We need a small take-out robot for our 20 to 80 tonne injection presses: a three-axis sprue picker that stands on the press, lifts parts and sprues out of the open mould and sets them down alongside. Our customers are moulding shops. They run these cells round the clock and pay for their own repairs, so a fitter with hand tools must be able to change anything that wears. Reckon on 300 a year and a works cost under €9,000.

It has to carry 3 kg, gripper included, with the centre of mass up to 60 mm off the gripper's mounting face. Strokes are 1,500 mm sideways, 400 mm along the press and 1,000 mm vertically, at 2, 2 and 3 m/s, lifting at 2 g. The part must also turn from upright to level, 90 degrees, in under half a second. The shortest cycle is 8 s. If someone hits stop or the mains fails, the arm must not fall and the part must not drop. The press may only close when the robot is really out of the way.

It bolts to our existing riser, four M12 at 250 x 140 mm, the 250 running along the sideways stroke. The whole thing should stay under 150 kg and 3 m long, and there is 1.8 m of free height above the riser's face. The press plug is EUROMAP 67. You get 230 V single phase from a 16 A outlet, and air at 6 bar. Existing grippers screw on with six M3 in two rows 24 mm apart, 6.5 mm pitch. They use up to four 4 mm air lines and four M12 sensor plugs.

# The design

**What the numbers ask for**

Lifting 3 kg at 2 g puts 3 × (9.8 + 19.6) = 88 N on the tool; I reckon with 90 N. I estimate 11 kg moving on the vertical axis with the part, 30 kg on the strip axis (the one along the press) and 55 kg on the traverse. The hardest cases are the traverse braking from 2 m/s, the strip axis braking with the arm fully down, and the wrist holding an offset part during the lift. In an 8 s cycle the average load on the drives matters as well as the peak.

**One long arm or a telescope**

A telescopic arm saves height but needs a second guide and a second belt, which the owner must maintain. A one-piece arm with its cap tops out 1,405 mm over the riser's face. Its hose loop, 1,600 mm long between ends 235 and 1,120 mm over the deck, cannot rise above about 1,600 mm over the riser. The 1.8 m allows that, so the arm is one piece.

It is an aluminium 6063 extrusion, 40 x 80 x 1,220 mm. The 80 mm lies along the strip axis, because those moves happen down in the mould. Traverse moves normally happen with the arm up.

**The beam, and what overhangs the riser**

The riser sits near one end, so the carriage hangs up to 1.41 m beyond it. The main beam is a 200 x 100 x 5 mm steel tube. With 540 N at that lever and I of about 4.6 × 10⁶ mm⁴ it sags 0.5 mm. The same section in aluminium would sag three times as much. A 10 mm wall would add about 50 kg and break the mass limit.

The tube's deck is milled 1 mm down after straightening, giving two size 15 rails and the rack flat seats, and the front rail and the rack an edge each to lie against. The strip beam is an 80 x 100 x 6 mm tube on a milled 20 mm carriage plate.

**Rack for the traverse, belts for the rest**

Stopping 55 kg from 2 m/s in 80 mm takes 55 × 25 = 1,375 N. A 16 mm AT5 belt with twelve teeth counted in mesh carries 670 N, so the traverse gets a module 2 rack. A 750 W motor of 2.4 N m, through 5:1 at 94% onto a 24 mm pitch radius, gives 470 N rated and 1,410 N peak. Four ramps of 0.08 s in 8 s average 1,410 × √(0.32/8) = 280 N. A pinion tooth sees 1,410 / (13 × 2 × 0.337) = 161 MPa, which suits hardened C45; the model's is still plain.

For the vertical axis, a ball screw of 20 mm lead would have to turn at 9,000 rpm. Instead a belt is clamped near both ends of the arm, and a 30-tooth pulley on the carriage pulls it, with two idlers wrapping it round the pulley. One turn moves the arm 150 mm, so 3 m/s through 4:1 is 4,800 motor rpm; 5:1 would need 6,000. It gives 380 N rated and 670 N peak, against 11 × 29.4 = 323 N for the lift. The remainder covers rotor inertia and friction.

The strip axis repeats the belt drive with the traverse's motor and 5:1 gearbox, which keeps spares few. Its 670 N stops 30 kg at 22 m/s², in about 90 mm.

Both belts are tensioned to 550 N. I estimate 1,050 N in the tight span, against 1,260 N for the cords. The idlers are 50 mm, the smallest these cords accept when bent backward.

**Turning the part with air**

The wrist needs only two positions. A fourth servo would add a drive and more moving cable, so a 32 mm air piston turns it through a 26 mm crank. On both stops the link stands in line with the rod, at 18.4 mm from the pivot. Upright, 482 N × 18.4 mm holds 8.9 N m; the part needs 90 N × 96 mm = 8.6 N m. Level, the rod side holds 7.6 N m, against 3 × 22 × 0.096 = 6.3 N m when the strip axis brakes. Three small hydraulic shock absorbers end the swing.

**Making 300 a year**

The cost aim and the volume rule out casting dies and stamping tools. Carriage plates and the wrist's main parts are milled from 6061, beams are sawn tube, boxes and most brackets are laser-cut or punched sheet, and pins and bushes are turned. This keeps pockets open to a cutter and bends square. The arm is the exception: 366 m a year pays for a simple extrusion die, which puts thick walls only where threads go.

Guides, motors, gearboxes, bearings, belts, valves and shock absorbers are bought.

**Getting power and air to a moving tool**

The cabinet sits on the beam's end, within the 3 m. Ten lines run through a chain behind the beam to a junction box on the carriage, which also holds the valves and the vacuum ejector. A short conduit serves the two belt-drive motors. A tall one takes tubes and sensor leads over the arm to four air couplings and four M12 sockets, which take the plugs of a gripper's sensors. It has about 100 mm to spare with the arm up and forward.

**Stopping without dropping anything**

On a stop the traverse and strip drives brake at peak current. The vertical one brakes at 2 g, from 3 m/s in 0.15 s: its peak current would put up to 3 × 670 / 11 × 0.096 = 17.5 N m on the wrist. 0.3 s after the stop, torque is removed and the vertical brake closes. The brake holds 2.5 × 4 / 0.0239 = 418 N at the belt, against 108 N of arm and part. Gripper and wrist valves stay where they are without current, and the ejector keeps sucking.

"Mould area free" is wired through either of two switches, one for arm up and one for carriage clear of the platens, so the controller cannot report it alone.

**Assembly and repair**

Rails and rack go on the beam first, then the traverse carriage with its strip beam, then the belt-drive carriage and the strip axis's belt, the arm and its belt, the bench-tested wrist, and last the boxes and cables. Four screws from above free the traverse drive, which lifts out with its pinion. With the belt slack, idlers come off after one clip each, though the arm must be drawn out first to reach its own two. The belts are open lengths held in screwed clamps. An electric lubricator greases the rack through a felt pinion.

**Check against the brief**

- Strokes 1,500 x 400 x 1,000 mm: met. The tool flange's lower edge goes from 20 mm above the riser's face to 980 mm below it; whether that clears and reaches the moulds of every 20 to 80 tonne press has to be asked.
- Speeds of 2, 2 and 3 m/s: to be tested. The motors run at 4,000 to 4,800 rpm, above the 3,000 rpm that 750 W at 2.4 N m implies, so their torque there needs confirming.
- 3 kg at 2 g, 60 mm off the face: missed. The lifting force is met by calculation, but the wrist has only 8.9 against 8.6 N m at a full 6 bar, and falls short below about 5.8 bar at the cylinder. The piston must grow to 40 mm (754 N × 18.4 mm = 13.9 N m), for which the 44 x 40 mm wrist body has no room: a bigger body, its seals and shock absorbers to suit have to be worked out, and the hold tested.
- 90 degrees in under 0.5 s: 36.8 mm of piston travel at 90 mm/s is 0.41 s; to be tested.
- 8 s cycle: full-stroke moves take 2 × 0.83 + 4 × 0.49 + 4 × 0.29 + 2 × 0.41 = 5.6 s at the speeds above; traverse load met at 280 N average against 470 N rated; heat in the other two drives to be tested.
- Round the clock: 3.9 million cycles a year; the life of guides, belts, bearings and shock absorbers is still to be worked out.
- Stop and mains failure: missed. The brake's holding force is met; the sequence, the wrist's hold when the vertical axis brakes, with and without mains, and vacuum grip while air lasts, are to be tested. Without mains the brake must stop the arm alone, before the motor is shorted or the rail clamp closes: 3 × 418 / 11 × 0.096 = 10.9 N m, too much for the 32 mm piston's 8.9 but within the 40 mm piston's 13.9. How short and clamp are delayed without mains has to be worked out. Should the compressor fail too, a non-return valve and reservoir, to be sized, must keep gripper and wrist fed, and a separate pair the ejector, which would drain a shared one.
- Press closes only when clear: not shown yet. A switch stuck on leaves only the controller to hold the press, so a monitored second channel is needed; to be tested with the press.
- Riser (four M12, 250 x 140 mm), press plug (EUROMAP 67), gripper screws (six M3, 24 x 6.5 mm) and air lines (four, 4 mm): met.
- Four M12 sensor plugs: met. The arm's four leads end in sockets, which take the grippers' plugs. Pressure switches in the air lines would use up all four leads, so there are none; the ejector has its own.
- 230 V, 16 A: 2,000 W is 8.7 A, and more with the drives' power factor; to be measured. Air at 6 bar: met, but for the wrist's thin margin.
- Under 150 kg: estimated at 115 kg, perhaps 130 kg with all cables and fasteners; to be weighed.
- Under 3 m: 2,599 mm, met. Free height 1.8 m: at most about 1,600 mm, met.
- Hand-tool repair: served by screwed joints, clips and mostly catalogue wearing parts. Idler bearings are pressed in, so on site an idler is changed whole; so is the wrist, for its bush, pivot bearings and pins. The felt pinion comes off only with the traverse carriage lifted, so it needs easier access; to be tried by a fitter.
- €9,000: not costed; parts and labour must be priced. Served by tube beams, the absence of casting and stamping tools, shared drives and the air wrist.

A weak spot that stays open: the bare arm bends about 1 mm when the strip axis brakes hard with the arm down, and about 3 mm if the traverse does so; the buyer must say what sway the moulds allow. 
Two I can't accept. The vertical belt's clamps hold only six teeth, 175 N each, and the strip belt's eight, 131 N each, against 670 / 12 = 56 N in mesh, so both must be longer; if the vertical ones or their belt give way the arm falls, so a spring-applied clamp on its rail must close at every stop. Its force, its air valve and a place for it have to be worked out, as only 28 mm is free between the guide blocks. The end buffers absorb an overrun at setting speed, not a full-speed crash or the arm's fall after a broken belt. They must take 110 J (½ × 55 × 2²) on the traverse, 60 J on the strip axis and up to 158 J on the vertical (50 J at full speed and 11 × 9.8 × 1 = 108 J from a full fall), plus the drives' push and the energy of their rotors. Their kind, stroke and mounts have to be worked out, which may lengthen the beams and the arm.

The model below doesn't have the 40 mm piston, the delays without mains, the air reservoirs, the rail clamp, the longer belt clamps, the hardened pinion, the second switch channel, the easier access to the felt pinion or the full-speed buffers yet. All of them must be in it before we release it for building.

design.py (build123d, millimetres) builds the pieces and their assembly, and ends with product, the parts list, where each made piece names the folder of its shop programs. Its other words: bodies: what moves as one, the first standing still; joins: how the copies of a body hold; joints: a tree, each at 0 in the pose drawn; holds_by: the pair that keeps a setting, or hand, or load; stops: copies that meet at the end of a range; loops: pins that close a linkage; couples: gears, screws, belts and cables; followers: pushed along until they touch; cables: drawn only; order: each copy with the way it comes from, and how far; show: about six seconds of the product at work; stands: false if it is held, hung or bolted down; mounted: what a wall, door or bench holds; yearly: how many are made in a year; spec: the ratings, loads, sizes and flows of such a product; drives: what moves each axis; tools: tool points with their payload. Part 1 of 5:

FILE: design.py
"""Three-axis servo take-out robot for injection presses: 1500 x 400 x 1000 mm, 3 kg, with a pneumatic flip wrist.

Heights count from the deck, the top of the main beam; x from the beam's left end, y from its front face.
"""
import math
from collections import namedtuple
from contextlib import contextmanager

from build123d import *


# ---------------------------------------------------------------- sizes
DECK = 511.5                                        # over the lowest point of the tool flange
X_RANGE, Y_RANGE, Z_RANGE, FLIP = (-1000, 500), (-135, 265), (-566, 434), 90
OVERTRAVEL = 3                                      # from each end of the Y and Z strokes to its buffer, which can then be crushed by half
SKIM = 1                                            # milled off the straightened tubes, where rails, rack and plates are seated
LEAD_IN, TIGHT, SNUG = 0.5, 0.02, 0.01              # a bore's chamfer; what holes are under size: for dowels and outer rings that turn, and for other bearings

# Size 15 ball guides
RAIL_W, RAIL_H, RAIL_PITCH, RAIL_SINK = 15, 12.5, 60, 5.3
GUIDE_H, GUIDE_W, GUIDE_L, GUIDE_END, GUIDE_HOLES = 24, 34, 40, 13, 26

# Main beam
BEAM_L, BEAM_W, BEAM_H, BEAM_R = 2360, 200, 100, 10
BEAM_WALL, END_PLATE_T, WELD_GAP = 5, 10, 0.1       # the welder grinds the plate to suit the tube
BEAM_MIDDLE, DECK_WALL, RISER_FACE = SKIM - BEAM_H / 2, BEAM_WALL - SKIM, 2 * SKIM - BEAM_H
X_RAIL_FROM, X_RAIL_L, X_RAIL_Y = 145, 2000, (27, 173)
DECK_Y, LAND_W, HOLD_PITCH = (X_RAIL_Y[0] - RAIL_W / 2, X_RAIL_Y[1] + RAIL_W / 2 + 1.5), 12, 480       # the front rail lies against the deck's edge, the rack against a land
FOOT_X, FOOT_L, FOOT_W, FOOT_T = 1950, 300, 179, 12     # nut plate for the riser, guided by the tube's inside corners
FOOT_BOLTS, FOOT_WINDOW, RISER_L = (250, 140), (216, 136), 320      # four M12 from the riser
PORT_D, PORT_X, PORT_Z, DUCT_Z = 44, 1200, -45, -60     # cable ways out of and into the beam
CAP_T, CAP_R, CAP_TAB, CAP_SCREW = 1.5, 1, 24, 13
BUFFER_X, BUFFER_Z, BUFFER_D, BUFFER_L = (144, 2103), 33, 20, 28
BRACKET_T, BRACKET_W, BRACKET_L, BRACKET_H, BRACKET_SCREWS = 6, 50, 62, 44, (-48, -24)
CAM_X, CAM_Y, CAM_L, CAM_W, CAM_H = 1750, 132, 600, 20, 12      # marks the mould zone, from where the arm is clear of the platens to as far as the carriage can go into its buffer
CAM_SCREW_PITCH = 280
REGULATOR_X, REGULATOR_Z = 2250, -42

# Rack and pinion
MODULE, PINION_TEETH, FELT_TEETH, RACK_TEETH, BACKLASH = 2, 24, 18, 277, 0.1
TOOTH = math.pi * MODULE
RACK_W, RACK_H, RACK_LINE, RACK_SCREW_Y, RACK_SCREW_PITCH = 20, 14, 90, 10.5, 130
RACK_L, PINION_W, FELT_W = RACK_TEETH * TOOTH, 14, 12

# Servo drive: z along the shaft, from the gearbox's mounting face. Flange 80, pilot 70, bolt circle 90, shaft 19
GEAR_D, GEAR_L, GEAR_PILOT, GEAR_CIRCLE, ADAPTER_L = 70, 52, 52, 62, 40
MOTOR_W, MOTOR_L, MOTOR_PILOT, MOTOR_CIRCLE, MOTOR_SHAFT, MOTOR_FLANGE = 80, 114, 70, 90, 19, 8
MOTOR_FACE = -GEAR_L - ADAPTER_L
BRAKE_D, BRAKE_L, ENCODER_D, ENCODER_L = 50, 31, 32, 16
SOCKET_X, SOCKET_Y, SOCKET_Z, SOCKET_W = 50, 16, -98, 20        # the motor's two plugs
SHAFT_D, SHAFT_SHOULDER, SHAFT_END, KEY_W, KEYWAY_TO = 16, 8, 36, 5, 10.3       # key to DIN 6885
HUB_D, HUB_WAY, WASHER_D, WASHER_T, WASHER_SEAT, SEAT_D = 30, 36, 21, 3.5, 36.5, 22
X_RATIO, Y_RATIO, Z_RATIO = 5, 5, 4

# Omega belt drives, AT5 x 16
BELT_PITCH, BELT_W, BELT_BACK, BELT_TOOTH, BELT_Z, BELT_SQUEEZE = 5, 16, 1.5, 1.2, 25, 0.2
PULLEY_TEETH, PULLEY_D, PULLEY_Z, GROOVE_W, GROOVE_H = 30, 46.5, (24, 42), 3.7, 1.3
IDLER_D, IDLER_RIM, IDLER_W, IDLER_X, IDLER_Y, IDLER_PIN_D = 50, 52, 18, -43, 29, 10    # high-flex cords may be bent backward round 50
IDLER_BEARING, COLLAR_L, SPIGOT_L = (10, 26, 8), 1, 18
BELT_LINE = IDLER_X - IDLER_D / 2
FLANGE_T, FLANGE_X, FLANGE_W = 8, (-52, 36), 78
Y_GRIP, Z_GRIP = 8 * BELT_PITCH, 6 * BELT_PITCH     # the belt's ends lie shut in their grooves; the Z blocks are as long as six whole teeth
CLAMP_SCREWS, CLAMP_T, ANCHOR_SLOT = 22, 5.5, 3
CLAMP_W, CHANNEL_W, CHANNEL_H = CLAMP_SCREWS + 6, BELT_W + 0.4, BELT_BACK + GROOVE_H

# X carriage: x from the middle of the strip beam
CARRIAGE_X = 1382
X_PLATE_X, X_PLATE_W, X_PLATE_T, TONGUE_W, TONGUE_L = (-179, 157), 220, 20, 84, 115
X_PLATE_TOP = GUIDE_H + X_PLATE_T
STRIKER_L, STRIKER_W = 18, 30                       # meets the left buffer early: crushed by half, it leaves the blocks on their rails
X_GUIDES, X_DRIVE_X, X_SENSOR_X = (-142, 118), -82, 70
X_DRIVE_Y = RACK_LINE - MODULE * PINION_TEETH / 2
X_FLANGE, X_FLANGE_T, X_FLANGE_SCREWS = (78, 116), 8, (64, 96)
MESH_SLOT, PINION_WAY = 3, 56                       # the drive slides toward the rack to set the mesh, and lifts out with its pinion
LUBE_X, LUBE_Y, LUBE_D, LUBE_H = X_DRIVE_X - 11 * TOOTH, RACK_LINE - MODULE * FELT_TEETH / 2, 54, 39
RACK_FROM = CARRIAGE_X + X_DRIVE_X - 180.5 * TOOTH
STRIP_W, STRIP_H, STRIP_R, STRIP_Y = 80, 100, 9, (-625, 210)
STRIP_WALL, NUT_BAR_W, NUT_BAR_T, NUT_BAR_Y = 6, 60, 8, (-105, STRIP_Y[1])      # the bar lies between the tube's inside corners, flush with its end
STRIP_BOLT_X, STRIP_BOLT_Y, STRIP_DOWEL_Y = 14, (-90, 55, 190), (-55, 130)
DOWEL_SLOT = (2, 6.02)                              # the back dowel only squares the strip beam, and is free along it
STRIP_FACE, STRIP_TOP, SEAT_WALL, STRIP_FOOT = STRIP_W / 2 - SKIM, STRIP_H - SKIM, STRIP_WALL - SKIM, -TONGUE_L - 5
Y_RAIL_FROM, Y_RAIL_L, Y_RAIL_Z = -514, 650, (70, 126)
Y_BELT_Z, Y_ANCHOR_H, Y_ANCHOR_W, JACK_GAP = 147, 38.5, 30, 5
FRONT_ANCHOR_W, FRONT_NOSE = 22, 12                 # the Y plate passes over the front anchor, which stays behind the cap
Y_ANCHOR_Y = (Y_RAIL_FROM - Y_GRIP / 2, Y_RAIL_FROM + Y_RAIL_L + JACK_GAP + Y_GRIP / 2)         # the upper rail takes the belt's pull at both ends
STOP_L, STOP_W, STOP_H, STOP_AXIS, PAD_D, PAD_L = 50, 20, 22, 12, 20, 20
STOP_SCREWS, STOP_DOWEL = (-17, 5), -6
SHEET_T, SHEET_R, SHEET_GAP, TAB_W, TAB_H = 1.5, 1.5, 0.2, 40, 24
JBOX_X, JBOX_Z, JBOX_D, JBOX_LIP, JBOX_SIDE = (-182, 328), (8, 176), 84, 20, 128
TOWER_X, TOWER_TOP, TOWER_T, TOWER_FOOT, TOWER_D = (20, 310), 205, 2, 150, 76
ARCH_FOOT, LOOP_FOOT, SMALL_CONDUIT, LARGE_CONDUIT = (195, 262), (274, 262), 34, 42
MOTOR_WAY, LUBE_WAY, STRIP_AT = (-67, 100), (-115, 109), (70, 62)
MANIFOLD_AT, EJECTOR_AT, IO_BOARD_AT, IO_BOARD = (237, 28), (300, 30), (240, 114), (70, 60)     # in the junction box, under the tall conduit
JBOX_EARTH, BEAM_EARTH, BOX_EARTH = (30, 90), (1000, -45), (136, 54)

# Cable chain
LINK_PITCH, LINK_H, LINK_W, LINK_SIDE, LINK_PIN, LINK_BEND, LINK_FOOT = 50, 40, 56, 6, 10, 30, 23
LOWER_LINKS, UPPER_LINKS, CHAIN_Y, CHAIN_END_X = 6, 11, 260, 1213
CHAIN_TOP = JBOX_Z[1] - SHEET_T - LINK_FOOT
TRAY_X, TRAY_W, TRAY_BACK, TRAY_LIP, TRAY_SCREWS = (90, 1090), 96, 48, 26, 5

# Y carriage: x from the plate's left face, y from its front edge
Y_PLATE_AT = (CARRIAGE_X + STRIP_FACE + GUIDE_H, -433)
Y_PLATE_T, Y_PLATE_L, Y_PLATE_Z, Y_PLATE_STEP = 15, 288, (50, 238, 252), 71
Y_GUIDES, Y_DRIVE_Y, DOG_Y = (103, 255), 233, 207
Z_GUIDE_Y, Z_GUIDES, Z_DRIVE = 20, (117, 211), (115, 194)
Y_DRIVE_Z, DOG_Z = Y_BELT_Z - BELT_LINE, sum(Y_RAIL_Z) / 2
Z_STOP_T, Z_STOP_SCREW, Z_PAD_Y, Z_PAD_D, Z_PAD_L = 12, 20, 57, 16, 12
LUG_W, LUG_T, LUG_SCREWS = 16, 6, 8                 # two lugs carry the Z buffers between plate and arm, over and under the idlers
NOTCH_Y, NOTCH_Z, NOTCH_R = (39, 69), (92, 137), 3.5        # the lower belt anchor rises into it
GREASE_AT, GREASE_D, GREASE_H = (-10, 40), 12, 26
SENSOR_L, SENSOR_W, Y_SENSOR, Z_SENSOR = 28, 10, (151, 115), (73, 102)
BOX_X, BOX_W, BOX_D, BOX_H, BOX_SCREW = -108, 170, 108, 116, (42, 14)
ARCH_GLAND, BOX_NOTCH_Y, BOX_NOTCH_H, GLAND_H = (136, 30), 67, 24, 30
ENTRY_X, ENTRY_Y, ENTRY_Z, ENTRY_WAYS = 6.5, 85, 15, 14         # the clamps in which the motor cables leave the box
POST_X, POST_Y, POST_H = (4, 60), (4, 32), Y_PLATE_Z[2] - Z_DRIVE[1] - MOTOR_W / 2
POST_SCREWS, BOX_STRIP_AT = [(18, 11), (50, 11)], (110, 62)
POWER_D, SIGNAL_D, BUS_D, INTERLOCK_D, EARTH_D = 10, 6.5, 7, 5, 4      # cables rated for the chain
AIR_D, LEAD_D, MAINS_D = 6, 3, 8
BOARD_T, BOARD_EDGE, BOARD_STAND = 1.6, 4, 8

# Arm: from the middle of the profile's lower end
ARM_W, ARM_D, ARM_L, ARM_R, ARM_Z = 40, 80, 1220, 3, -350
ARM_WALL, RAIL_PAD, CLAMP_PAD = 3.5, 7, 6
Z_RAIL_Y, Z_RAIL_DROP = -2, 12
ARM_AT = (Y_PLATE_AT[0] + Y_PLATE_T + GUIDE_H + ARM_W / 2, Y_PLATE_AT[1] + Z_GUIDE_Y - Z_RAIL_Y, ARM_Z)
Z_BELT_Y = Y_PLATE_AT[1] + Z_DRIVE[0] + BELT_LINE - ARM_AT[1]
Z_ANCHOR_Z, Z_ANCHOR_FOOT, Z_ANCHOR_SCREWS, Z_ANCHOR_LIP = (17, 1203), (18.5, 19), (8.5, 7), 3
Z_FLAG, HEAD_WAY = 21.5, 10                         # the anchor's back reaches across the arm-up switch, behind a groove for the screw heads
ANCHOR_SET = (-ANCHOR_SLOT / 2, 0)                  # the lower anchor lies against its screws; the upper one slides to tension the belt
BELT_OFF_ARM = FLANGE_T + Y_PLATE_T + GUIDE_H - BELT_Z - BELT_W / 2
TENSION_AT, ARM_CAP_T, CAP_EAR_W = (-10, 15), 3, 25
CONDUIT_AT, CLAMP_Z, CLAMP_PITCH, CLAMP_H, RIB_PITCH = (45, -23), 490, 172, 13, 4.5
COUPLING_Z, COUPLING_T, COUPLING_X, COUPLING_Y, FOOT_SCREWS = 84, 10, (40, 51, 62, 73), -19, (6, 16)
PLUG_Z, TUBE_Z, SLEEVE_Z = 387, 297, 116
ADAPTER_H, ARM_SPIGOT_H, ADAPTER_SCREWS = 25, 40, (9, 28)

# Wrist: from the middle of the adapter's underside
WRIST_W, WRIST_D, WRIST_H, NECK_Z, WRIST_FLANGE_T, WRIST_FLANGE_L, WRIST_BOLTS = 44, 40, 118, -44, 6, 76, 29
NECK_D, BELL_R, BELL_Z, WAIST_R, SHOULDER_R, NECK_FLAT_Z = 38, 25, -3, 10, 4, -36        # a round waist, which flares like a bell into the flange
CORNER_R, CORNER_PILOT, CORNER_Z = 12, 2, (-30, -19)        # the neck's front edges are rounded, and run out under the flange
BORE_D, BORE_L, BUSH_D, BUSH_L, ROD_D, PISTON_L, PLUG_L, PLUG_RIM = 32, 57, 18, 8, 12, 10, 5.5, (36, 2)
RELIEF_D, RELIEF_L, RAMP, MOUTH_RAMP = 33, 10, 30, 0.7      # the piston's seal passes the upper port untouched, and enters the bore on a ramp
FORK_W, FORK_TOP, FORK_FRONT, WINDOW_TOP = 27, -66.5, -9, -84
PIVOT, PIVOT_D, PIVOT_FLOOR = (-18.5, -108), 10, 2.5
PIVOT_BEARING, BEARING_FLANGE = (12, 21, 5), (23, 1.1)      # F6801
CRANK, LINK_L, LINK_T, LINK_R, PIN_D, EAR_GAP = 26, 20, 6, 5, 5, 12.6           # the link stands in line with the rod on both stops
CRANK_END = CRANK * math.cos(math.radians(FLIP / 2))
ROD_PIN_Z = PIVOT[1] - CRANK_END + math.sqrt(LINK_L ** 2 - (PIVOT[0] + CRANK_END) ** 2)
PISTON_Z, PISTON_RECESS, STROKE = 1 - BORE_L, 5, round(2 * CRANK_END, 2)
ROD_L = PISTON_Z + PISTON_RECESS - ROD_PIN_Z + ROD_D / 2
MAGNET, REED_Y, REED_EYE = (15, 25, 3), 10, 3.5     # a ring under the piston: 3 to 4 mT along the switch beside it, 0.5 mT at the other
FLAP_W, FLAP_FACE, FLAP_T, FLAP_Z, FLAP_HUB = 25, -16, 7, (-11, 30), 14
TOOL_Z, TOOL_T, TOOL_FLANGE_D, TOOL_FLANGE_W, TOOL_PLATE_D = 8, 10, 73, 50, 58
TOOL_SCREWS, TOOL_HOLES, FLAP_SCREWS = (-7, 7, 22), (24, 6.5), [(-7, 14), (7, 14), (0, -15)]
CHEEK_X, UP_STOP_Z, UP_DAMPER_Z, DOWN_DAMPER_Y = (WRIST_W + FORK_W) / 4, -69, -72, 1
DAMPER_M, DAMPER_PITCH, DAMPER_L, DAMPER_STROKE, PLUNGER_D = 6, 0.5, 26, 4, 3
AIR_PORTS = (-7.5, -55)                             # the lower one lies under the piston's seal

# Cabinet: x from the beam's end
CABINET_W, CABINET_D, CABINET_Z, CABINET_LIP = 236, 258, (-100, 245), 26
CABINET_BOLTS, COVER_SCREW_X, COVER_SCREW_Z = [(y, z) for y in (48, 152) for z in (-25, -78)], 15, (-68, 232)
LOUVRE_L, LOUVRE_W, LOUVRE_H, LOUVRE_Y, LOUVRE_Z = 62, 10, 5, (86, 208), (170, 190, 210, 230)
BACKPLATE_X, BACKPLATE_T, BACKPLATE_Y, BACKPLATE_Z = 16, 2, (10, 248), (-47, 216)
STANDOFFS = [(y, z) for y in (16, 242) for z in (26, 115)]
STAGE_Y, CONTROLLER_Y, STAGE_Z = (50, 110, 170), 219, 127       # 10 free beside each drive, 40 over and under it
STAGE_W, STAGE_D, CONTROLLER_W, CONTROLLER_D, STAGE_EARS = 50, 140, 30, 100, 81
DIN_Z, DIN_Y, DIN_H = -28, (10, 232), 7.5           # top-hat rail 35 x 7.5 to EN 60715
DIN_UNITS = {"Power supply": (32, 40, 100), "Safety relay": (66, 22.5, 100), "Contactor": (141, 45, 80), "Breaker": (182, 36, 70), "Terminal row": (215.5, 30, 45)}
FAN_AT, OUTLET_AT, ISOLATOR_AT, MAINS_AT, PRESS_SOCKET_AT, PENDANT_AT = (120, -52), (70, 190), (186, -25), (186, -78), (180, 62), (110, 26)
FILTER_AT, RESISTOR_AT, RELAY_BOARD_AT, RELAY_BOARD = (166, 165), (166, 38), (175, 170), (90, 90)

# ---------------------------------------------------------------- features that many pieces share
PX, NX, PY, NY, PZ, NZ = (1, 0, 0), (-1, 0, 0), (0, 1, 0), (0, -1, 0), (0, 0, 1), (0, 0, -1)
CUT = Mode.SUBTRACT
STANDING = (Align.CENTER, Align.CENTER, Align.MIN)
PITCH = {2.5: 0.45, 3: 0.5, 4: 0.7, 5: 0.8, 6: 1, 8: 1.25, 10: 1.5, 12: 1.75, 16: 1.5, 25: 1.5, 32: 1.5, 40: 1.5}
CLEARANCE = {2.5: 2.9, 3: 3.4, 4: 4.5, 5: 5.5, 6: 6.6, 8: 9}
COUNTERBORE = {3: 6, 4: 8, 5: 10, 6: 11}
CLINCH_HOLE, STANDOFF_HOLE = {4: 5.4}, {3: 4.2, 5: 7.1}
POINT = math.tan(math.radians(31))                  # of a 118 degree drill, a unit of radius

# A pattern of like holes: their mouths, the way in, and what is done to them.
Holes = namedtuple("Holes", "at way d depth through kind sink head fine", defaults=(True, "drilled", None, None, None))


def tapped(m, at, way, depth, through=False, fine=None):
    return Holes(at, way, m, depth, through, "tapped", fine=fine)


def pitch_of(holes):
    return holes.fine or PITCH[holes.d]


def passage(m, at, way, depth, sunk=0):
    return Holes(at, way, CLEARANCE[m], depth, sink=(COUNTERBORE[m], sunk) if sunk else None)


def countersunk(m, at, way, depth):
    return Holes(at, way, CLEARANCE[m], depth, kind="countersunk", head=2.25 * m)


def reamed(d, at, way, depth):
    return Holes(at, way, d, depth, kind="reamed")


def core_of(holes):
    """Diameter and full depth of the drilled hole."""
    if holes.kind != "tapped":
        return holes.d, holes.depth
    return holes.d - pitch_of(holes), holes.depth + 2 * pitch_of(holes)


def frame(origin, z_dir, x_dir=None):
    return Location(Plane(origin=origin, x_dir=x_dir, z_dir=z_dir))


def drill(*patterns):
    for holes in patterns:
        with Locations(*[frame(at, holes.way) for at in holes.at]):
            Cylinder(holes.d / 2, holes.depth, align=STANDING, mode=CUT)
            if holes.sink:
                Cylinder(holes.sink[0] / 2, holes.sink[1], align=STANDING, mode=CUT)
            if holes.head:
                Cone(holes.head / 2, 0, holes.head / 2, align=STANDING, mode=CUT)
            if holes.kind == "reamed":
                Cone(holes.d / 2 + 0.3, holes.d / 2, 0.3, align=STANDING, mode=CUT)
            if not holes.through:
                d, depth = core_of(holes)
                Cylinder(d / 2, depth, align=STANDING, mode=CUT)
                with Locations((0, 0, depth)):
                    Cone(d / 2, 0, d / 2 * POINT, align=STANDING, mode=CUT)


def block(x, y, z, mode=Mode.ADD):
    with Locations((min(x), min(y), min(z))):
        Box(abs(x[1] - x[0]), abs(y[1] - y[0]), abs(z[1] - z[0]), align=Align.MIN, mode=mode)


def disc(d, z0, z1, mode=Mode.ADD):
    with Locations((0, 0, z0)):
        Cylinder(d / 2, z1 - z0, align=STANDING, mode=mode)


def turned(profile, mode=Mode.ADD):
    """A body of revolution about z, from its corners as (diameter, z)."""
    with BuildSketch(Plane.XZ) as half:
        Polygon(*[(d / 2, z) for d, z in profile], align=None)
    revolve(half.sketch, Axis.Z, mode=mode)


def seat(d, depth):
    """The profile of a bore with its lead-in, from z = 0 inward."""
    return [(0, 0), (d + 2 * LEAD_IN, 0), (d, LEAD_IN), (d, depth), (0, depth)]


def nearest(shapes, *points):
    return [min(shapes, key=lambda s: (s.center() - Vector(p)).length) for p in points]


def fold(plane, corners, width, t=SHEET_T, r=SHEET_R):
    """Sheet with square bends: corners run along one face, and the metal lies to their left."""
    points = [Vector(c) for c in corners]
    lefts = [Vector(a.Y - b.Y, b.X - a.X).normalized() * t for a, b in zip(points, points[1:])]
    others = [points[0] + lefts[0], *(p + a + b for p, a, b in zip(points[1:], lefts, lefts[1:])), points[-1] + lefts[-1]]
    with BuildSketch(plane) as section:
        Polygon(*points, *reversed(others), align=None)
        for p, q, a, b in zip(points[1:], others[1:], lefts, lefts[1:]):
            outer, inner = (p, q) if a.cross(b).Z > 0 else (q, p)
            fillet(nearest(section.vertices(), inner), r)
            fillet(nearest(section.vertices(), outer), r + t)
    extrude(section.sketch, width, plane.z_dir)


def across_y(y):
    """The XZ plane at y; a sketch on it is extruded toward -y."""
    return Plane.XZ.offset(-y)


def span(size, middle=0):
    return middle - size / 2, middle + size / 2


def square(size, u=0, v=0):
    return [(a, b) for a in span(size, u) for b in span(size, v)]


def bolt_circle(d, u=0, v=0):
    return square(d / math.sqrt(2), u, v)


def polar(r, degrees):
    return r * math.cos(math.radians(degrees)), r * math.sin(math.radians(degrees))


def row(length, pitch, start=0):
    """Places at that pitch, centred on the length."""
    count = int((length - 14) // pitch)
    return [start + (length - count * pitch) / 2 + k * pitch for k in range(count + 1)]


def board_corners(size, u=0, v=0):
    return [(a, b) for a in span(size[0] - 2 * BOARD_EDGE, u) for b in span(size[1] - 2 * BOARD_EDGE, v)]


def spur(teeth, backlash):
    """An involute wheel of 20 degrees, with a tooth on +x."""
    pitch = MODULE * teeth / 2
    base, root, tip = pitch * math.cos(math.radians(20)), pitch - 1.25 * MODULE, pitch + MODULE
    involute = lambda r: math.tan(math.acos(base / r)) - math.acos(base / r)
    half = lambda r: math.degrees((TOOTH / 2 - backlash) / 2 / pitch + involute(pitch) - involute(max(r, base)))
    radii = [base + (tip - base) * k / 4 for k in range(5)]
    with BuildSketch() as wheel:
        with BuildLine():
            for k in range(teeth):
                mid, step = 360 * k / teeth, 360 / teeth
                for side in (-1, 1):
                    Line(polar(root, mid + side * half(root)), polar(base, mid + side * half(base)))
                    Spline([polar(r, mid + side * half(r)) for r in radii])
                ThreePointArc(polar(tip, mid - half(tip)), polar(tip, mid), polar(tip, mid + half(tip)))
                ThreePointArc(polar(root, mid + half(root)), polar(root, mid + step / 2), polar(root, mid + step - half(root)))
        make_face()
    return wheel.sketch


def chain_headings(moved=0):
    """The heading of each link, from the fixed end, when the carriage has moved a whole number of link pitches."""
    bend = [LINK_BEND * (k + 0.5) for k in range(180 // LINK_BEND)]
    rise = lambda angles: sum(math.sin(math.radians(a)) for a in angles)
    passed, half_way = divmod(round(-moved / LINK_PITCH), 2)
    if half_way:
        inner = list(range(LINK_BEND, 180, LINK_BEND))
        first = math.degrees(math.asin((rise(bend) - rise(inner)) / 2))
        bend = [first, *inner, 180 - first]
    return [180] * (LOWER_LINKS + passed) + bend[::-1] + [0] * (UPPER_LINKS - passed - half_way)


CHAIN_PINS = [Vector(CHAIN_END_X, CHAIN_Y, CHAIN_TOP)]
for heading in reversed(chain_headings()):
    dx, dz = polar(LINK_PITCH, heading)
    CHAIN_PINS.insert(0, CHAIN_PINS[0] - Vector(dx, 0, dz))
TRAY_FLOOR = CHAIN_PINS[0].Z - LINK_FOOT
CHAIN_SCREWS = [(48, y) for y in span(24)]          # in the end brackets, from their pins


# ---------------------------------------------------------------- the main beam and what it carries
RACK_SCREWS_X, LAND_Y = row(RACK_L, RACK_SCREW_PITCH), RACK_LINE + RACK_W - MODULE
BRACKET_PLACES = [Pos(BUFFER_X[0] - BUFFER_L, BEAM_W / 2), Pos(BUFFER_X[1] + BUFFER_L, BEAM_W / 2) * Rot(0, 0, 180)]
TRAY_SCREWS_X = [TRAY_X[0] + 40 + k * (TRAY_X[1] - TRAY_X[0] - 80) / (TRAY_SCREWS - 1) for k in range(TRAY_SCREWS)]
TRAY_SCREW_Z, BEAM_CAP_SCREWS = TRAY_FLOOR + TRAY_BACK - 10, span(80, BEAM_W / 2)
FOOT_BOLTS_AT = [(x, y) for x in span(FOOT_BOLTS[0]) for y in span(FOOT_BOLTS[1])]
BEAM_HOLES = {
    "rails": tapped(4, [(x, y, 0) for y in X_RAIL_Y for x in row(X_RAIL_L, RAIL_PITCH, X_RAIL_FROM)], NZ, DECK_WALL, True),
    "rack": tapped(4, [(RACK_FROM + x, RACK_LINE + RACK_SCREW_Y, 0) for x in RACK_SCREWS_X], NZ, DECK_WALL, True),
    "rack dowel": reamed(6, [(RACK_FROM + RACK_L / 2, RACK_LINE + RACK_SCREW_Y, 0)], NZ, DECK_WALL),
    "buffer brackets": tapped(5, [tuple((p * Pos(x, 0)).position) for p in BRACKET_PLACES for x in BRACKET_SCREWS], NZ, DECK_WALL, True),
    "zone cam": tapped(4, [(x, CAM_Y, 0) for x in row(CAM_L, CAM_SCREW_PITCH, CAM_X - CAM_L / 2)], NZ, DECK_WALL, True),
    "end cap": tapped(4, [(CAP_SCREW, y, 0) for y in BEAM_CAP_SCREWS], NZ, DECK_WALL, True),
    "earth": tapped(4, [(BEAM_EARTH[0], BEAM_W, BEAM_EARTH[1])], NY, BEAM_WALL, True),
    "tray": tapped(5, [(x, BEAM_W, TRAY_SCREW_Z) for x in TRAY_SCREWS_X], NY, BEAM_WALL, True),
    "regulator": tapped(4, [(x, BEAM_W, REGULATOR_Z) for x in span(28, REGULATOR_X)], NY, BEAM_WALL, True),
    "cable way": Holes([(PORT_X, BEAM_W, PORT_Z)], NY, PORT_D, BEAM_WALL),
    "riser bolts": Holes([(FOOT_X + x, BEAM_W / 2 + y, RISER_FACE) for x, y in FOOT_BOLTS_AT], PZ, 13.5, DECK_WALL),
    **{f"hold-down {wall}": passage(6, [(RACK_FROM + x, LAND_Y + LAND_W / 2, z) for x in row(RACK_L, HOLD_PITCH)], way, BEAM_WALL)     # screw the tube to the mill's table
       for wall, z, way in (("top", SKIM, NZ), ("bottom", SKIM - BEAM_H, PZ))},
    "foot plate": countersunk(6, [(x, BEAM_W / 2, RISER_FACE) for x in span(FOOT_BOLTS[0], FOOT_X)], PZ, DECK_WALL),
}


def make_main_beam():
    with BuildPart() as beam:
        with BuildSketch(Plane.YZ), Locations((BEAM_W / 2, BEAM_MIDDLE)):
            RectangleRounded(BEAM_W, BEAM_H, BEAM_R)
            RectangleRounded(BEAM_W - 2 * BEAM_WALL, BEAM_H - 2 * BEAM_WALL, BEAM_R - BEAM_WALL, mode=CUT)
        extrude(amount=BEAM_L)
        block((0, BEAM_L), DECK_Y, (0, SKIM), CUT)
        block((RACK_FROM, RACK_FROM + RACK_L), (LAND_Y, LAND_Y + LAND_W), (0, SKIM))
        block(span(RISER_L, FOOT_X), (0, BEAM_W), (RISER_FACE - SKIM, RISER_FACE), CUT)
        drill(*BEAM_HOLES.values())
    return beam.part


END_PLATE_HOLES = {"cabinet": tapped(8, [(y, z, END_PLATE_T) for y, z in CABINET_BOLTS], NZ, END_PLATE_T, True)}


def make_end_plate():
    with BuildPart() as plate:
        with BuildSketch():
            with Locations((BEAM_W / 2, BEAM_MIDDLE)):
                RectangleRounded(BEAM_W - 2 * (BEAM_WALL + WELD_GAP), BEAM_H - 2 * (BEAM_WALL + WELD_GAP), BEAM_R - BEAM_WALL)
            with Locations((BEAM_W / 2, DUCT_Z)):
                Circle(PORT_D / 2 + 3, mode=CUT)    # clears the cabinet's grommet
        extrude(amount=END_PLATE_T)
        drill(*END_PLATE_HOLES.values())
    return plate.part


FOOT_HOLES = {
    "riser bolts": tapped(12, [(x, y, FOOT_T) for x, y in FOOT_BOLTS_AT], NZ, FOOT_T, True),
    "keepers": tapped(6, [(x, 0, FOOT_T) for x in span(FOOT_BOLTS[0])], NZ, FOOT_T, True),
}


def make_foot_plate():
    with BuildPart() as plate:
        with BuildSketch():
            RectangleRounded(FOOT_L, FOOT_W, 8)
            RectangleRounded(*FOOT_WINDOW, 15, mode=CUT)
        extrude(amount=FOOT_T)
        drill(*FOOT_HOLES.values())
    return plate.part


def cap_screws(spacing):
    return passage(4, [(x, CAP_SCREW, CAP_T) for x in span(spacing)], NZ, CAP_T)


BEAM_CAP_HOLES, STRIP_CAP_HOLES = cap_screws(BEAM_CAP_SCREWS[1] - BEAM_CAP_SCREWS[0]), cap_screws(30)


def end_cap(width, height, corner, tab, screws):
    """Closes a tube that runs toward +y; the origin is the middle of the tube's top edge."""
    face = -CAP_R - CAP_T
    with BuildPart() as cap:
        with BuildSketch(across_y(-CAP_R)), Locations((0, -height / 2)):
            RectangleRounded(width, height, corner)
        extrude(amount=CAP_T)
        block(span(tab + 2 * CAP_T), (face, 0), (-CAP_R - 1, 1), CUT)
        fold(Plane.YZ.offset(-tab / 2), [(CAP_TAB, CAP_T), (face, CAP_T), (face, -10)], tab, CAP_T, CAP_R)
        drill(screws)
    return cap.part


def make_beam_cap():
    return end_cap(BEAM_W, BEAM_H - SKIM, BEAM_R, 110, BEAM_CAP_HOLES)


def make_strip_cap():
    return end_cap(STRIP_W + 2, STRIP_TOP, 5, 50, STRIP_CAP_HOLES)


RACK_HOLES = {
    "screws": passage(4, [(x, RACK_SCREW_Y, RACK_H) for x in RACK_SCREWS_X], NZ, RACK_H, 4.5),
    "dowel": reamed(6 - TIGHT, [(RACK_L / 2, RACK_SCREW_Y, RACK_H)], NZ, RACK_H),       # takes the drive's thrust
}


def make_rack():                                    # y = 0 is the pitch line
    slope, gap = math.tan(math.radians(20)), (TOOTH / 2 + BACKLASH) / 2
    flank = [(-gap - slope * MODULE, -MODULE), (-gap + slope * 1.25 * MODULE, 1.25 * MODULE)]
    teeth = [((k + 0.5) * TOOTH + u, v) for k in range(RACK_TEETH) for u, v in flank + [(-u, v) for u, v in reversed(flank)]]
    with BuildPart() as rack:
        with BuildSketch():
            Polygon((0, RACK_W - MODULE), (0, -MODULE), *teeth, (RACK_L, -MODULE), (RACK_L, RACK_W - MODULE), align=None)
        extrude(amount=RACK_H)
        drill(*RACK_HOLES.values())
    return rack.part


BRACKET_HOLES = {
    "foot": passage(5, [(x, 0, BRACKET_T) for x in BRACKET_SCREWS], NZ, BRACKET_T),
    "buffer": tapped(6, [(0, 0, BUFFER_Z)], NX, BRACKET_T, True),
}


def make_buffer_bracket():
    with BuildPart() as bracket:
        fold(across_y(BRACKET_W / 2), [(-BRACKET_L, 0), (0, 0), (0, BRACKET_H)], BRACKET_W, BRACKET_T, BRACKET_T)
        fillet(bracket.edges().filter_by(Axis.X).group_by(Axis.Z)[-1], 5)
        drill(*BRACKET_HOLES.values())
    return bracket.part


CAM_HOLES = {"screws": passage(4, [(x, 0, CAM_H) for x in row(CAM_L, CAM_SCREW_PITCH, -CAM_L / 2)], NZ, CAM_H, 5)}


def make_zone_cam():
    with BuildPart() as cam:
        Box(CAM_L, CAM_W, CAM_H, align=STANDING)
        drill(*CAM_HOLES.values())
    return cam.part


TRAY_HOLES = {
    "beam": passage(5, [(x - TRAY_X[0], SHEET_T, TRAY_SCREW_Z - TRAY_FLOOR) for x in TRAY_SCREWS_X], NY, SHEET_T),
    "earth": passage(4, [(BEAM_EARTH[0] - TRAY_X[0], SHEET_T, BEAM_EARTH[1] - TRAY_FLOOR)], NY, SHEET_T),
    "chain": passage(4, [(CHAIN_PINS[0].X + x - TRAY_X[0], CHAIN_Y + y - BEAM_W, -SHEET_T) for x, y in CHAIN_SCREWS], PZ, SHEET_T),
}


def make_chain_tray():
    with BuildPart() as tray:
        fold(Plane.YZ, [(0, TRAY_BACK), (0, -SHEET_T), (TRAY_W, -SHEET_T), (TRAY_W, TRAY_LIP)], TRAY_X[1] - TRAY_X[0])
        drill(*TRAY_HOLES.values())
    return tray.part


# ---------------------------------------------------------------- cabinet
INNER_BACK, INNER_FLOOR, CABINET_FRONT = CABINET_D - SHEET_T, CABINET_Z[0] + SHEET_T, SHEET_T + SHEET_GAP
CHASSIS_W, BEND = CABINET_W - SHEET_T - SHEET_R, SHEET_T + SHEET_R
FAN_W, FAN_HOLES, SLOT_TOP = 80, 71.5, 6
PRESS_SOCKET, PRESS_SOCKET_HOLE, PRESS_SOCKET_SCREWS = (56, 102), (48, 74), (42, 92)    # a bulkhead housing of size 32A, to EUROMAP 67


def in_back(d, places):
    return Holes([(x, CABINET_D, z) for x, z in places], NY, d, SHEET_T)


CHASSIS_HOLES = {
    "beam": passage(8, [(SHEET_T, y, z) for y, z in CABINET_BOLTS], NX, SHEET_T),
    "cable way": Holes([(0, BEAM_W / 2, DUCT_Z)], PX, PORT_D, SHEET_T),
    "backplate": Holes([(0, y, z) for y, z in STANDOFFS], PX, STANDOFF_HOLE[5], SHEET_T),
    "cover front": Holes([(COVER_SCREW_X, CABINET_FRONT + SHEET_T, z) for z in COVER_SCREW_Z], NY, CLINCH_HOLE[4], SHEET_T),
    "cover back": Holes([(CABINET_W - COVER_SCREW_X, INNER_BACK, z) for z in COVER_SCREW_Z], PY, CLINCH_HOLE[4], SHEET_T),
    "board": in_back(STANDOFF_HOLE[3], board_corners(RELAY_BOARD, *RELAY_BOARD_AT)),
    "air ways": in_back(FAN_W - 6, [FAN_AT, OUTLET_AT]),
    "outlet screws": Holes([(x, INNER_BACK, z) for x, z in square(FAN_HOLES, *OUTLET_AT)], PY, CLINCH_HOLE[4], SHEET_T),
    "fan screws": in_back(CLEARANCE[4], square(FAN_HOLES, *FAN_AT)),
    "isolator": in_back(22.5, [ISOLATOR_AT]),
    "isolator screws": in_back(CLEARANCE[4], square(36, *ISOLATOR_AT)[::3]),
    "mains": in_back(16.3, [MAINS_AT]),
    "pendant": in_back(25.5, [PENDANT_AT]),
    "press socket": in_back(CLEARANCE[4], [(x, z) for x in span(PRESS_SOCKET_SCREWS[0], PRESS_SOCKET_AT[0]) for z in span(PRESS_SOCKET_SCREWS[1], PRESS_SOCKET_AT[1])]),
    "floor": passage(4, [(x, at[1], INNER_FLOOR) for at in (FILTER_AT, RESISTOR_AT) for x in span(110, at[0])], NZ, SHEET_T)._replace(d=CLINCH_HOLE[4]),
    "earth": Holes([(40, 126, CABINET_Z[0])], PZ, 4, SHEET_T),
}
LOUVRES = [(y, z) for y in LOUVRE_Y for z in LOUVRE_Z]


def hood():
    """The outside of one louvre, which stands out toward -x and is open downward."""
    with BuildPart() as shape:
        with BuildSketch(across_y(LOUVRE_L / 2)):
            Polygon((0, -LOUVRE_W / 2), (0, LOUVRE_W / 2), (-LOUVRE_H, -LOUVRE_W / 2), align=None)
        extrude(amount=LOUVRE_L)
        with BuildSketch(Plane.XY.offset(-LOUVRE_W / 2)):
            Trapezoid(LOUVRE_L, LOUVRE_H, 45, rotation=90, align=(Align.CENTER, Align.MIN))
        extrude(amount=LOUVRE_W, mode=Mode.INTERSECT)
    return shape.part


def make_cabinet_chassis(louvres=True):
    low, high = CABINET_Z
    louvre = hood()
    with BuildPart() as chassis:
        fold(across_y(CABINET_D - BEND), [(CHASSIS_W, high), (0, high), (0, low), (CHASSIS_W, low)], CABINET_D - CABINET_FRONT - 2 * BEND)
        fold(Plane.XY.offset(low + BEND), [(CHASSIS_W, CABINET_D), (0, CABINET_D), (0, CABINET_FRONT), (CABINET_LIP, CABINET_FRONT)], high - low - 2 * BEND)
        drill(*CHASSIS_HOLES.values())
        with BuildSketch(Plane.YZ):
            for y, z in CABINET_BOLTS[::2]:
                SlotCenterPoint((y, (z + SLOT_TOP) / 2), (y, SLOT_TOP), CLEARANCE[8])
        extrude(amount=SHEET_T, mode=CUT)
        block(span(PRESS_SOCKET_HOLE[0], PRESS_SOCKET_AT[0]), (INNER_BACK, CABINET_D), span(PRESS_SOCKET_HOLE[1], PRESS_SOCKET_AT[1]), CUT)
        if louvres:
            with Locations(*[(0, y, z) for y, z in LOUVRES]):
                add(louvre)
            with Locations(*[(SHEET_T, y, z) for y, z in LOUVRES]):
                add(louvre, mode=CUT)
    return chassis.part


SEAL_GRIP, SEAL_LIP, SEAL_PRESS, SEAL_PINCH = 5, 1.5, 0.3, 0.2


def make_edge_seal():                               # clips onto the three free edges of roof or floor, and closes the gaps to cover and back
    edge, height = (CABINET_FRONT + BEND, CABINET_D - BEND), span(SHEET_T + 2 * SEAL_LIP)
    with BuildPart() as seal:
        block((0, CABINET_W - SHEET_T + SEAL_PRESS), (SHEET_T - SEAL_PRESS, CABINET_D), height)
        fillet(seal.edges().filter_by(Axis.Z).group_by(Axis.X)[-1], SHEET_R)
        block((0, CHASSIS_W - SEAL_GRIP), (edge[0] + SEAL_GRIP, edge[1] - SEAL_GRIP), height, CUT)
        block((0, CHASSIS_W), edge, span(SHEET_T - SEAL_PINCH), CUT)
        block((0, BEND), edge, height, CUT)
    return seal.part


COVER_BACK = CABINET_D + SHEET_GAP + SHEET_T
CABINET_COVER_HOLES = {
    "front": passage(4, [(COVER_SCREW_X, 0, z) for z in COVER_SCREW_Z], PY, SHEET_T),
    "back": passage(4, [(CABINET_W - COVER_SCREW_X, COVER_BACK, z) for z in COVER_SCREW_Z], NY, SHEET_T),
}
COVER_EARTH = Holes([(CABINET_W, 126, -75)], NX, 4, SHEET_T)    # for a flush stud


def make_cabinet_cover():
    with BuildPart() as cover:
        fold(Plane.XY.offset(CABINET_Z[0]), [(SHEET_T, 0), (CABINET_W, 0), (CABINET_W, COVER_BACK), (CABINET_W - CABINET_LIP, COVER_BACK)], CABINET_Z[1] - CABINET_Z[0])
        drill(*CABINET_COVER_HOLES.values(), COVER_EARTH)
        for z in COVER_SCREW_Z:                     # open slots: the front screws need only be loosened
            block((0, COVER_SCREW_X), (0, SHEET_T), span(CLEARANCE[4], z), CUT)
    return cover.part


BACKPLATE_HOLES = {
    "standoffs": passage(5, [(BACKPLATE_T, y, z) for y, z in STANDOFFS], NX, BACKPLATE_T),
    "stages": Holes([(0, y, z) for y in (*STAGE_Y, CONTROLLER_Y) for z in span(2 * STAGE_EARS, STAGE_Z)], PX, CLINCH_HOLE[4], BACKPLATE_T),
    "rail": Holes([(0, y, DIN_Z) for y in (DIN_Y[0] + 10, DIN_Y[1] - 10)], PX, CLINCH_HOLE[4], BACKPLATE_T),
}


def make_backplate():
    with BuildPart() as plate:
        block((0, BACKPLATE_T), BACKPLATE_Y, BACKPLATE_Z)
        fillet(plate.edges().filter_by(Axis.X), 4)
        drill(*BACKPLATE_HOLES.values())
    return plate.part


def board_holes(size):
    return Holes([(x, y, BOARD_T) for x, y in board_corners(size)], NZ, 3.2, BOARD_T)


def bare_board(size):
    with BuildPart() as board:
        Box(*size, BOARD_T, align=STANDING)
        drill(board_holes(size))
    return board.part


def make_relay_board():                             # the EUROMAP 67 interface
    return bare_board(RELAY_BOARD)


def make_io_board():                                # the valves, and the switches of the Y carriage and the arm
    return bare_board(IO_BOARD)


# ---------------------------------------------------------------- X carriage
STRIP_BOLTS = [(x, y) for y in STRIP_BOLT_Y for x in span(2 * STRIP_BOLT_X)]
JBOX_SCREWS_X = (-160, -60, 40, 140)
X_FLANGE_SEAT, X_FLANGE_POCKET = X_PLATE_T - X_FLANGE_T, (X_FLANGE[0] + 0.2, X_FLANGE[1] + MESH_SLOT + 1, 8.5)
X_FLANGE_BOLTS = [(x, y) for x in span(X_FLANGE_SCREWS[0]) for y in span(X_FLANGE_SCREWS[1])]
X_PLATE_HOLES = {
    "guide blocks": passage(4, [(u, v, X_PLATE_T) for x in X_GUIDES for y in X_RAIL_Y for u, v in square(GUIDE_HOLES, x, y)], NZ, X_PLATE_T),
    "drive flange": tapped(6, [(X_DRIVE_X + x, X_DRIVE_Y + y, X_FLANGE_SEAT) for x, y in X_FLANGE_BOLTS], NZ, X_FLANGE_SEAT, True),
    "strip beam": passage(8, [(x, y, 0) for x, y in STRIP_BOLTS], PZ, X_PLATE_T),
    "dowels": reamed(6 - TIGHT, [(0, y, X_PLATE_T) for y in STRIP_DOWEL_Y], NZ, X_PLATE_T),
    "lubricator": tapped(10, [(LUBE_X, LUBE_Y, X_PLATE_T)], NZ, 8),
    "felt axle": reamed(8, [(LUBE_X, LUBE_Y, 0)], PZ, X_PLATE_T),
    "sensor": tapped(3, [(X_SENSOR_X, y, 0) for y in span(SENSOR_L / 2, CAM_Y)], PZ, 7),
    "junction box": tapped(5, [(x, X_PLATE_W, X_PLATE_T / 2) for x in JBOX_SCREWS_X], NY, 12),
}


def make_x_plate():
    (left, right), half, striker = X_PLATE_X, TONGUE_W / 2, span(STRIKER_W, BEAM_W / 2)
    with BuildPart() as plate:
        with BuildSketch() as outline:
            Polygon((left, 0), (-half, 0), (-half, -TONGUE_L), (half, -TONGUE_L), (half, 0), (right, 0), (right, X_PLATE_W), (left, X_PLATE_W), align=None)
            with Locations((left - STRIKER_L / 2, BEAM_W / 2)):
                Rectangle(STRIKER_L, STRIKER_W)
            fillet(nearest(outline.vertices(), (-half, 0), (half, 0), (-half, -TONGUE_L), (half, -TONGUE_L), *[(left, y) for y in striker]), 10)
            chamfer(nearest(outline.vertices(), *[(x, y) for x in X_PLATE_X for y in (0, X_PLATE_W)]), 3)
        extrude(amount=X_PLATE_T)
        with Locations((X_DRIVE_X, X_DRIVE_Y)):
            disc(PINION_WAY, 0, X_PLATE_T, CUT)
        with BuildSketch(Plane.XY.offset(X_FLANGE_SEAT)), Locations((X_DRIVE_X, X_DRIVE_Y)):
            RectangleRounded(*X_FLANGE_POCKET)
        extrude(amount=X_FLANGE_T, mode=CUT)
        drill(*X_PLATE_HOLES.values())
    return plate.part


PILOT_DEPTH = 6


def plug_of(profile):
    with BuildPart() as shape:
        turned(profile)
    return shape.part


X_FLANGE_HOLES = {"gearbox": countersunk(5, [(x, y, 0) for x, y in bolt_circle(GEAR_CIRCLE)], PZ, X_FLANGE_T)}
X_FLANGE_SLOTS = passage(6, [(x, y, X_FLANGE_T) for x, y in X_FLANGE_BOLTS], NZ, X_FLANGE_T)


def make_x_drive_flange():
    with BuildPart() as flange:
        with BuildSketch():
            RectangleRounded(*X_FLANGE, 9)
            Circle(HUB_WAY / 2, mode=CUT)
            with Locations(*X_FLANGE_BOLTS):
                SlotCenterToCenter(MESH_SLOT, X_FLANGE_SLOTS.d, rotation=90, mode=CUT)
        extrude(amount=X_FLANGE_T)
        with Locations(frame((0, 0, X_FLANGE_T), NZ)):
            add(plug_of(seat(GEAR_PILOT, PILOT_DEPTH)), mode=CUT)
        drill(*X_FLANGE_HOLES.values())
    return flange.part


PINION_Z = (X_PLATE_TOP - 1 - PINION_W, X_PLATE_TOP - 1)


def hub_bore(end):
    """The bore of pinion and pulley, with the seat of the washer that draws them onto the shaft."""
    return [(0, SHAFT_SHOULDER), (SHAFT_D + 2 * LEAD_IN, SHAFT_SHOULDER), (SHAFT_D, SHAFT_SHOULDER + LEAD_IN), (SHAFT_D, WASHER_SEAT), (SEAT_D, WASHER_SEAT), (SEAT_D, end), (0, end)]


def hub_to(z):
    return [(0, SHAFT_SHOULDER), (HUB_D - 2 * LEAD_IN, SHAFT_SHOULDER), (HUB_D, SHAFT_SHOULDER + LEAD_IN), (HUB_D, z), (0, z)]


def make_pinion():
    teeth = spur(PINION_TEETH, BACKLASH)
    with BuildPart() as pinion:
        turned(hub_to(PINION_Z[0]))
        extrude(Plane.XY.offset(PINION_Z[0]) * teeth, PINION_W, PZ)
        turned(hub_bore(PINION_Z[1]), CUT)
        block((0, KEYWAY_TO), span(KEY_W), (0, WASHER_SEAT), CUT)
    return pinion.part


SHAFT_WASHER = [(CLEARANCE[5], 0), (WASHER_D, 0), (WASHER_D, WASHER_T - LEAD_IN), (WASHER_D - 2 * LEAD_IN, WASHER_T), (11.2, WASHER_T), (CLEARANCE[5], WASHER_T - (11.2 - CLEARANCE[5]) / 2)]


def make_shaft_washer():
    with BuildPart() as washer:
        turned(SHAFT_WASHER)
    return washer.part


FELT_BORE = IDLER_PIN_D + 0.3


def make_felt_pinion():                             # spreads the grease on the rack
    teeth = spur(FELT_TEETH, 4 * BACKLASH)
    with BuildPart() as wheel:
        extrude(teeth, FELT_W, PZ)
        disc(FELT_BORE, 0, FELT_W, CUT)
    return wheel.part

def clip_end(z):
    """The end of a 10 mm journal beyond z, with the groove of a DIN 6799 clip, size 7."""
    return [(IDLER_PIN_D, z), (7, z), (7, z + 1), (IDLER_PIN_D, z + 1), (IDLER_PIN_D, z + 2), (IDLER_PIN_D - 2 * LEAD_IN, z + 2.5), (0, z + 2.5)]


FELT_SHOULDER = 8.3
FELT_AXLE = [(0, -8), (7.2, -8), (8.02, -7), (8.02, 0), (14, 0), (14, FELT_SHOULDER), (IDLER_PIN_D, FELT_SHOULDER), *clip_end(FELT_SHOULDER + FELT_W + 0.3)]
FELT_AXLE_HOLES = {
    "grease way": Holes([(0, 0, -8)], PZ, 3, 8 + FELT_SHOULDER + FELT_W / 2 + 1.5, False),
    "outlet": Holes([(IDLER_PIN_D / 2, 0, FELT_SHOULDER + FELT_W / 2)], NX, 2, IDLER_PIN_D),
}


def make_felt_axle():
    with BuildPart() as axle:
        turned(FELT_AXLE)
        drill(*FELT_AXLE_HOLES.values())
    return axle.part


Y_STOPS = [(Y_PLATE_AT[1] + DOG_Y + end - way * (STOP_L + PAD_L + OVERTRAVEL), way) for end, way in zip(Y_RANGE, (1, -1))]
Y_ANCHOR_SCREWS, JACK_AT = (22, 7), (7, 23)
Y_ANCHOR_Z, RAIL_SHOULDER = Y_BELT_Z - BELT_BACK - Y_ANCHOR_H, Y_RAIL_Z[0] - RAIL_W / 2 - X_PLATE_TOP


def in_strip_side(m, places):
    return tapped(m, [(STRIP_FACE, y, z - X_PLATE_TOP) for y, z in places], NX, SEAT_WALL, True)


STRIP_HOLES = {
    "bolts": passage(8, [(x, y, 0) for x, y in STRIP_BOLTS], PZ, SEAT_WALL),
    "dowel": reamed(6, [(0, STRIP_DOWEL_Y[0], 0)], PZ, SEAT_WALL),
    "rails": in_strip_side(4, [(y, z) for z in Y_RAIL_Z for y in row(Y_RAIL_L, RAIL_PITCH, Y_RAIL_FROM)]),
    "stops": in_strip_side(6, [(at + way * y, DOG_Z) for at, way in Y_STOPS for y in STOP_SCREWS]),
    "stop dowels": reamed(6, [(STRIP_FACE, at + way * STOP_DOWEL, DOG_Z - X_PLATE_TOP) for at, way in Y_STOPS], NX, SEAT_WALL),
    "belt anchors": in_strip_side(6, [(y, Y_ANCHOR_Z + Y_ANCHOR_SCREWS[1]) for at in Y_ANCHOR_Y for y in span(Y_ANCHOR_SCREWS[0], at)]),
    "caps": tapped(4, [(at[0], y, STRIP_TOP) for y in (STRIP_Y[0] + CAP_SCREW, STRIP_Y[1] - CAP_SCREW) for at in STRIP_CAP_HOLES.at], NZ, STRIP_WALL, True),
}


def make_strip_beam():                              # z from its milled foot
    with BuildPart() as beam:
        with BuildSketch(across_y(STRIP_Y[1])), Locations((0, STRIP_TOP - STRIP_H / 2)):
            RectangleRounded(STRIP_W, STRIP_H, STRIP_R)
            RectangleRounded(STRIP_W - 2 * STRIP_WALL, STRIP_H - 2 * STRIP_WALL, STRIP_R - STRIP_WALL, mode=CUT)
        extrude(amount=STRIP_Y[1] - STRIP_Y[0])
        block(span(STRIP_W), (STRIP_FOOT, STRIP_Y[1]), (-SKIM, 0), CUT)
        block((STRIP_FACE, STRIP_W / 2), STRIP_Y, (RAIL_SHOULDER, STRIP_TOP), CUT)      # the lower rail lies against its edge
        with BuildSketch(), Locations((0, STRIP_DOWEL_Y[1])):
            SlotCenterToCenter(*DOWEL_SLOT, rotation=90)
        extrude(amount=SEAT_WALL, mode=CUT)
        drill(*STRIP_HOLES.values())
    return beam.part


NUT_BAR_HOLES = {"bolts": tapped(8, [(x, y, NUT_BAR_T) for x, y in STRIP_BOLTS], NZ, NUT_BAR_T, True)}


def make_nut_bar():
    with BuildPart() as bar:
        block(span(NUT_BAR_W), NUT_BAR_Y, (0, NUT_BAR_T))
        drill(*NUT_BAR_HOLES.values())
    return bar.part


STOP_HOLES = {
    "screws": passage(6, [(x, 0, STOP_H) for x in STOP_SCREWS], NZ, STOP_H, 7),
    "dowel": reamed(6 - TIGHT, [(STOP_DOWEL, 0, STOP_H)], NZ, STOP_H),
    "buffer": tapped(6, [(STOP_L / 2, 0, STOP_AXIS)], NX, 10),
}


def make_stop_block():
    with BuildPart() as stop:
        Box(STOP_L, STOP_W, STOP_H, align=STANDING)
        drill(*STOP_HOLES.values())
    return stop.part


def grooves(grip):
    return [(k + 0.5) * BELT_PITCH - grip / 2 for k in range(grip // BELT_PITCH)]


BELT_OFF_STRIP = BELT_OFF_ARM
KEEPER_T, KEEPER_SEAT = 6, Y_ANCHOR_H - GROOVE_H
KEEPER_SCREWS = [(x, y) for x in span(CLAMP_SCREWS) for y in span(24)]
Y_ANCHOR_HOLES = {
    "keeper": tapped(3, [(BELT_OFF_STRIP + x, y, KEEPER_SEAT) for x, y in KEEPER_SCREWS], NZ, 7),
    "jack": tapped(4, [(JACK_AT[0], -Y_GRIP / 2, JACK_AT[1])], PY, 10),
    "jack way": passage(4, [(JACK_AT[0], Y_GRIP / 2, JACK_AT[1])], NY, Y_GRIP - 11)._replace(through=False),
}
Y_ANCHOR_SEATS = passage(6, [(Y_ANCHOR_W, y, Y_ANCHOR_SCREWS[1]) for y in span(Y_ANCHOR_SCREWS[0])], NX, Y_ANCHOR_W, 15)


def toothed_block(width, nose=0):
    """A Y anchor's body, with square grooves for the belt's teeth."""
    block((0, width), (-Y_GRIP / 2 - nose, Y_GRIP / 2), (0, KEEPER_SEAT))
    block(span(BELT_W, BELT_OFF_STRIP), span(Y_GRIP), (KEEPER_SEAT, Y_ANCHOR_H))
    for y in grooves(Y_GRIP):
        block((0, width), span(GROOVE_W, y), (KEEPER_SEAT, Y_ANCHOR_H), CUT)


def make_y_anchor():                                # at the back, where it slides to tension the belt
    with BuildPart() as anchor:
        toothed_block(Y_ANCHOR_W)
        for width, depth in (Y_ANCHOR_SEATS.sink, (Y_ANCHOR_SEATS.d, Y_ANCHOR_W)):
            with BuildSketch(Plane.YZ.offset(Y_ANCHOR_W)), Locations(*[at[1:] for at in Y_ANCHOR_SEATS.at]):
                SlotCenterToCenter(ANCHOR_SLOT, width)
            extrude(amount=-depth, mode=CUT)
        drill(*Y_ANCHOR_HOLES.values())
    return anchor.part


KEEPER_HOLES = {"screws": passage(3, [(x, y, KEEPER_T) for x, y in KEEPER_SCREWS], NZ, KEEPER_T)}


def make_belt_keeper():                             # presses the Y belt into its anchor, and is screwed down onto metal
    with BuildPart() as keeper:
        Box(CLAMP_W, Y_GRIP, KEEPER_T, align=STANDING)
        block(span(CHANNEL_W), span(Y_GRIP), (0, CHANNEL_H), CUT)
        drill(*KEEPER_HOLES.values())
    return keeper.part


FRONT_END, RECESS_R = -Y_GRIP / 2 - FRONT_NOSE, 3.5
FRONT_SCREWS = [*[(BELT_OFF_STRIP - CLAMP_SCREWS / 2, y) for y in (14, 0, -14)], (FRONT_ANCHOR_W - 4, FRONT_END + 4)]      # beside the belt, and beyond its end
FRONT_ANCHOR_HOLES = {
    "keeper": tapped(3, [(x, y, KEEPER_SEAT) for x, y in FRONT_SCREWS], NZ, 7),
    "beam": passage(6, [(FRONT_ANCHOR_W, y, Y_ANCHOR_SCREWS[1]) for y in span(Y_ANCHOR_SCREWS[0])], NX, FRONT_ANCHOR_W, 7),
}


def make_front_anchor():                            # stands out no further than the belt
    with BuildPart() as anchor:
        toothed_block(FRONT_ANCHOR_W, FRONT_NOSE)
        drill(*FRONT_ANCHOR_HOLES.values())
    return anchor.part


FRONT_KEEPER_HOLES = {"screws": passage(3, [(x, y, KEEPER_T) for x, y in FRONT_SCREWS], NZ, KEEPER_T)}
FRONT_RECESS = (BELT_OFF_STRIP - CHANNEL_W / 2, -Y_GRIP / 2 - RECESS_R), (FRONT_ANCHOR_W + RECESS_R, Y_GRIP / 2 + RECESS_R)
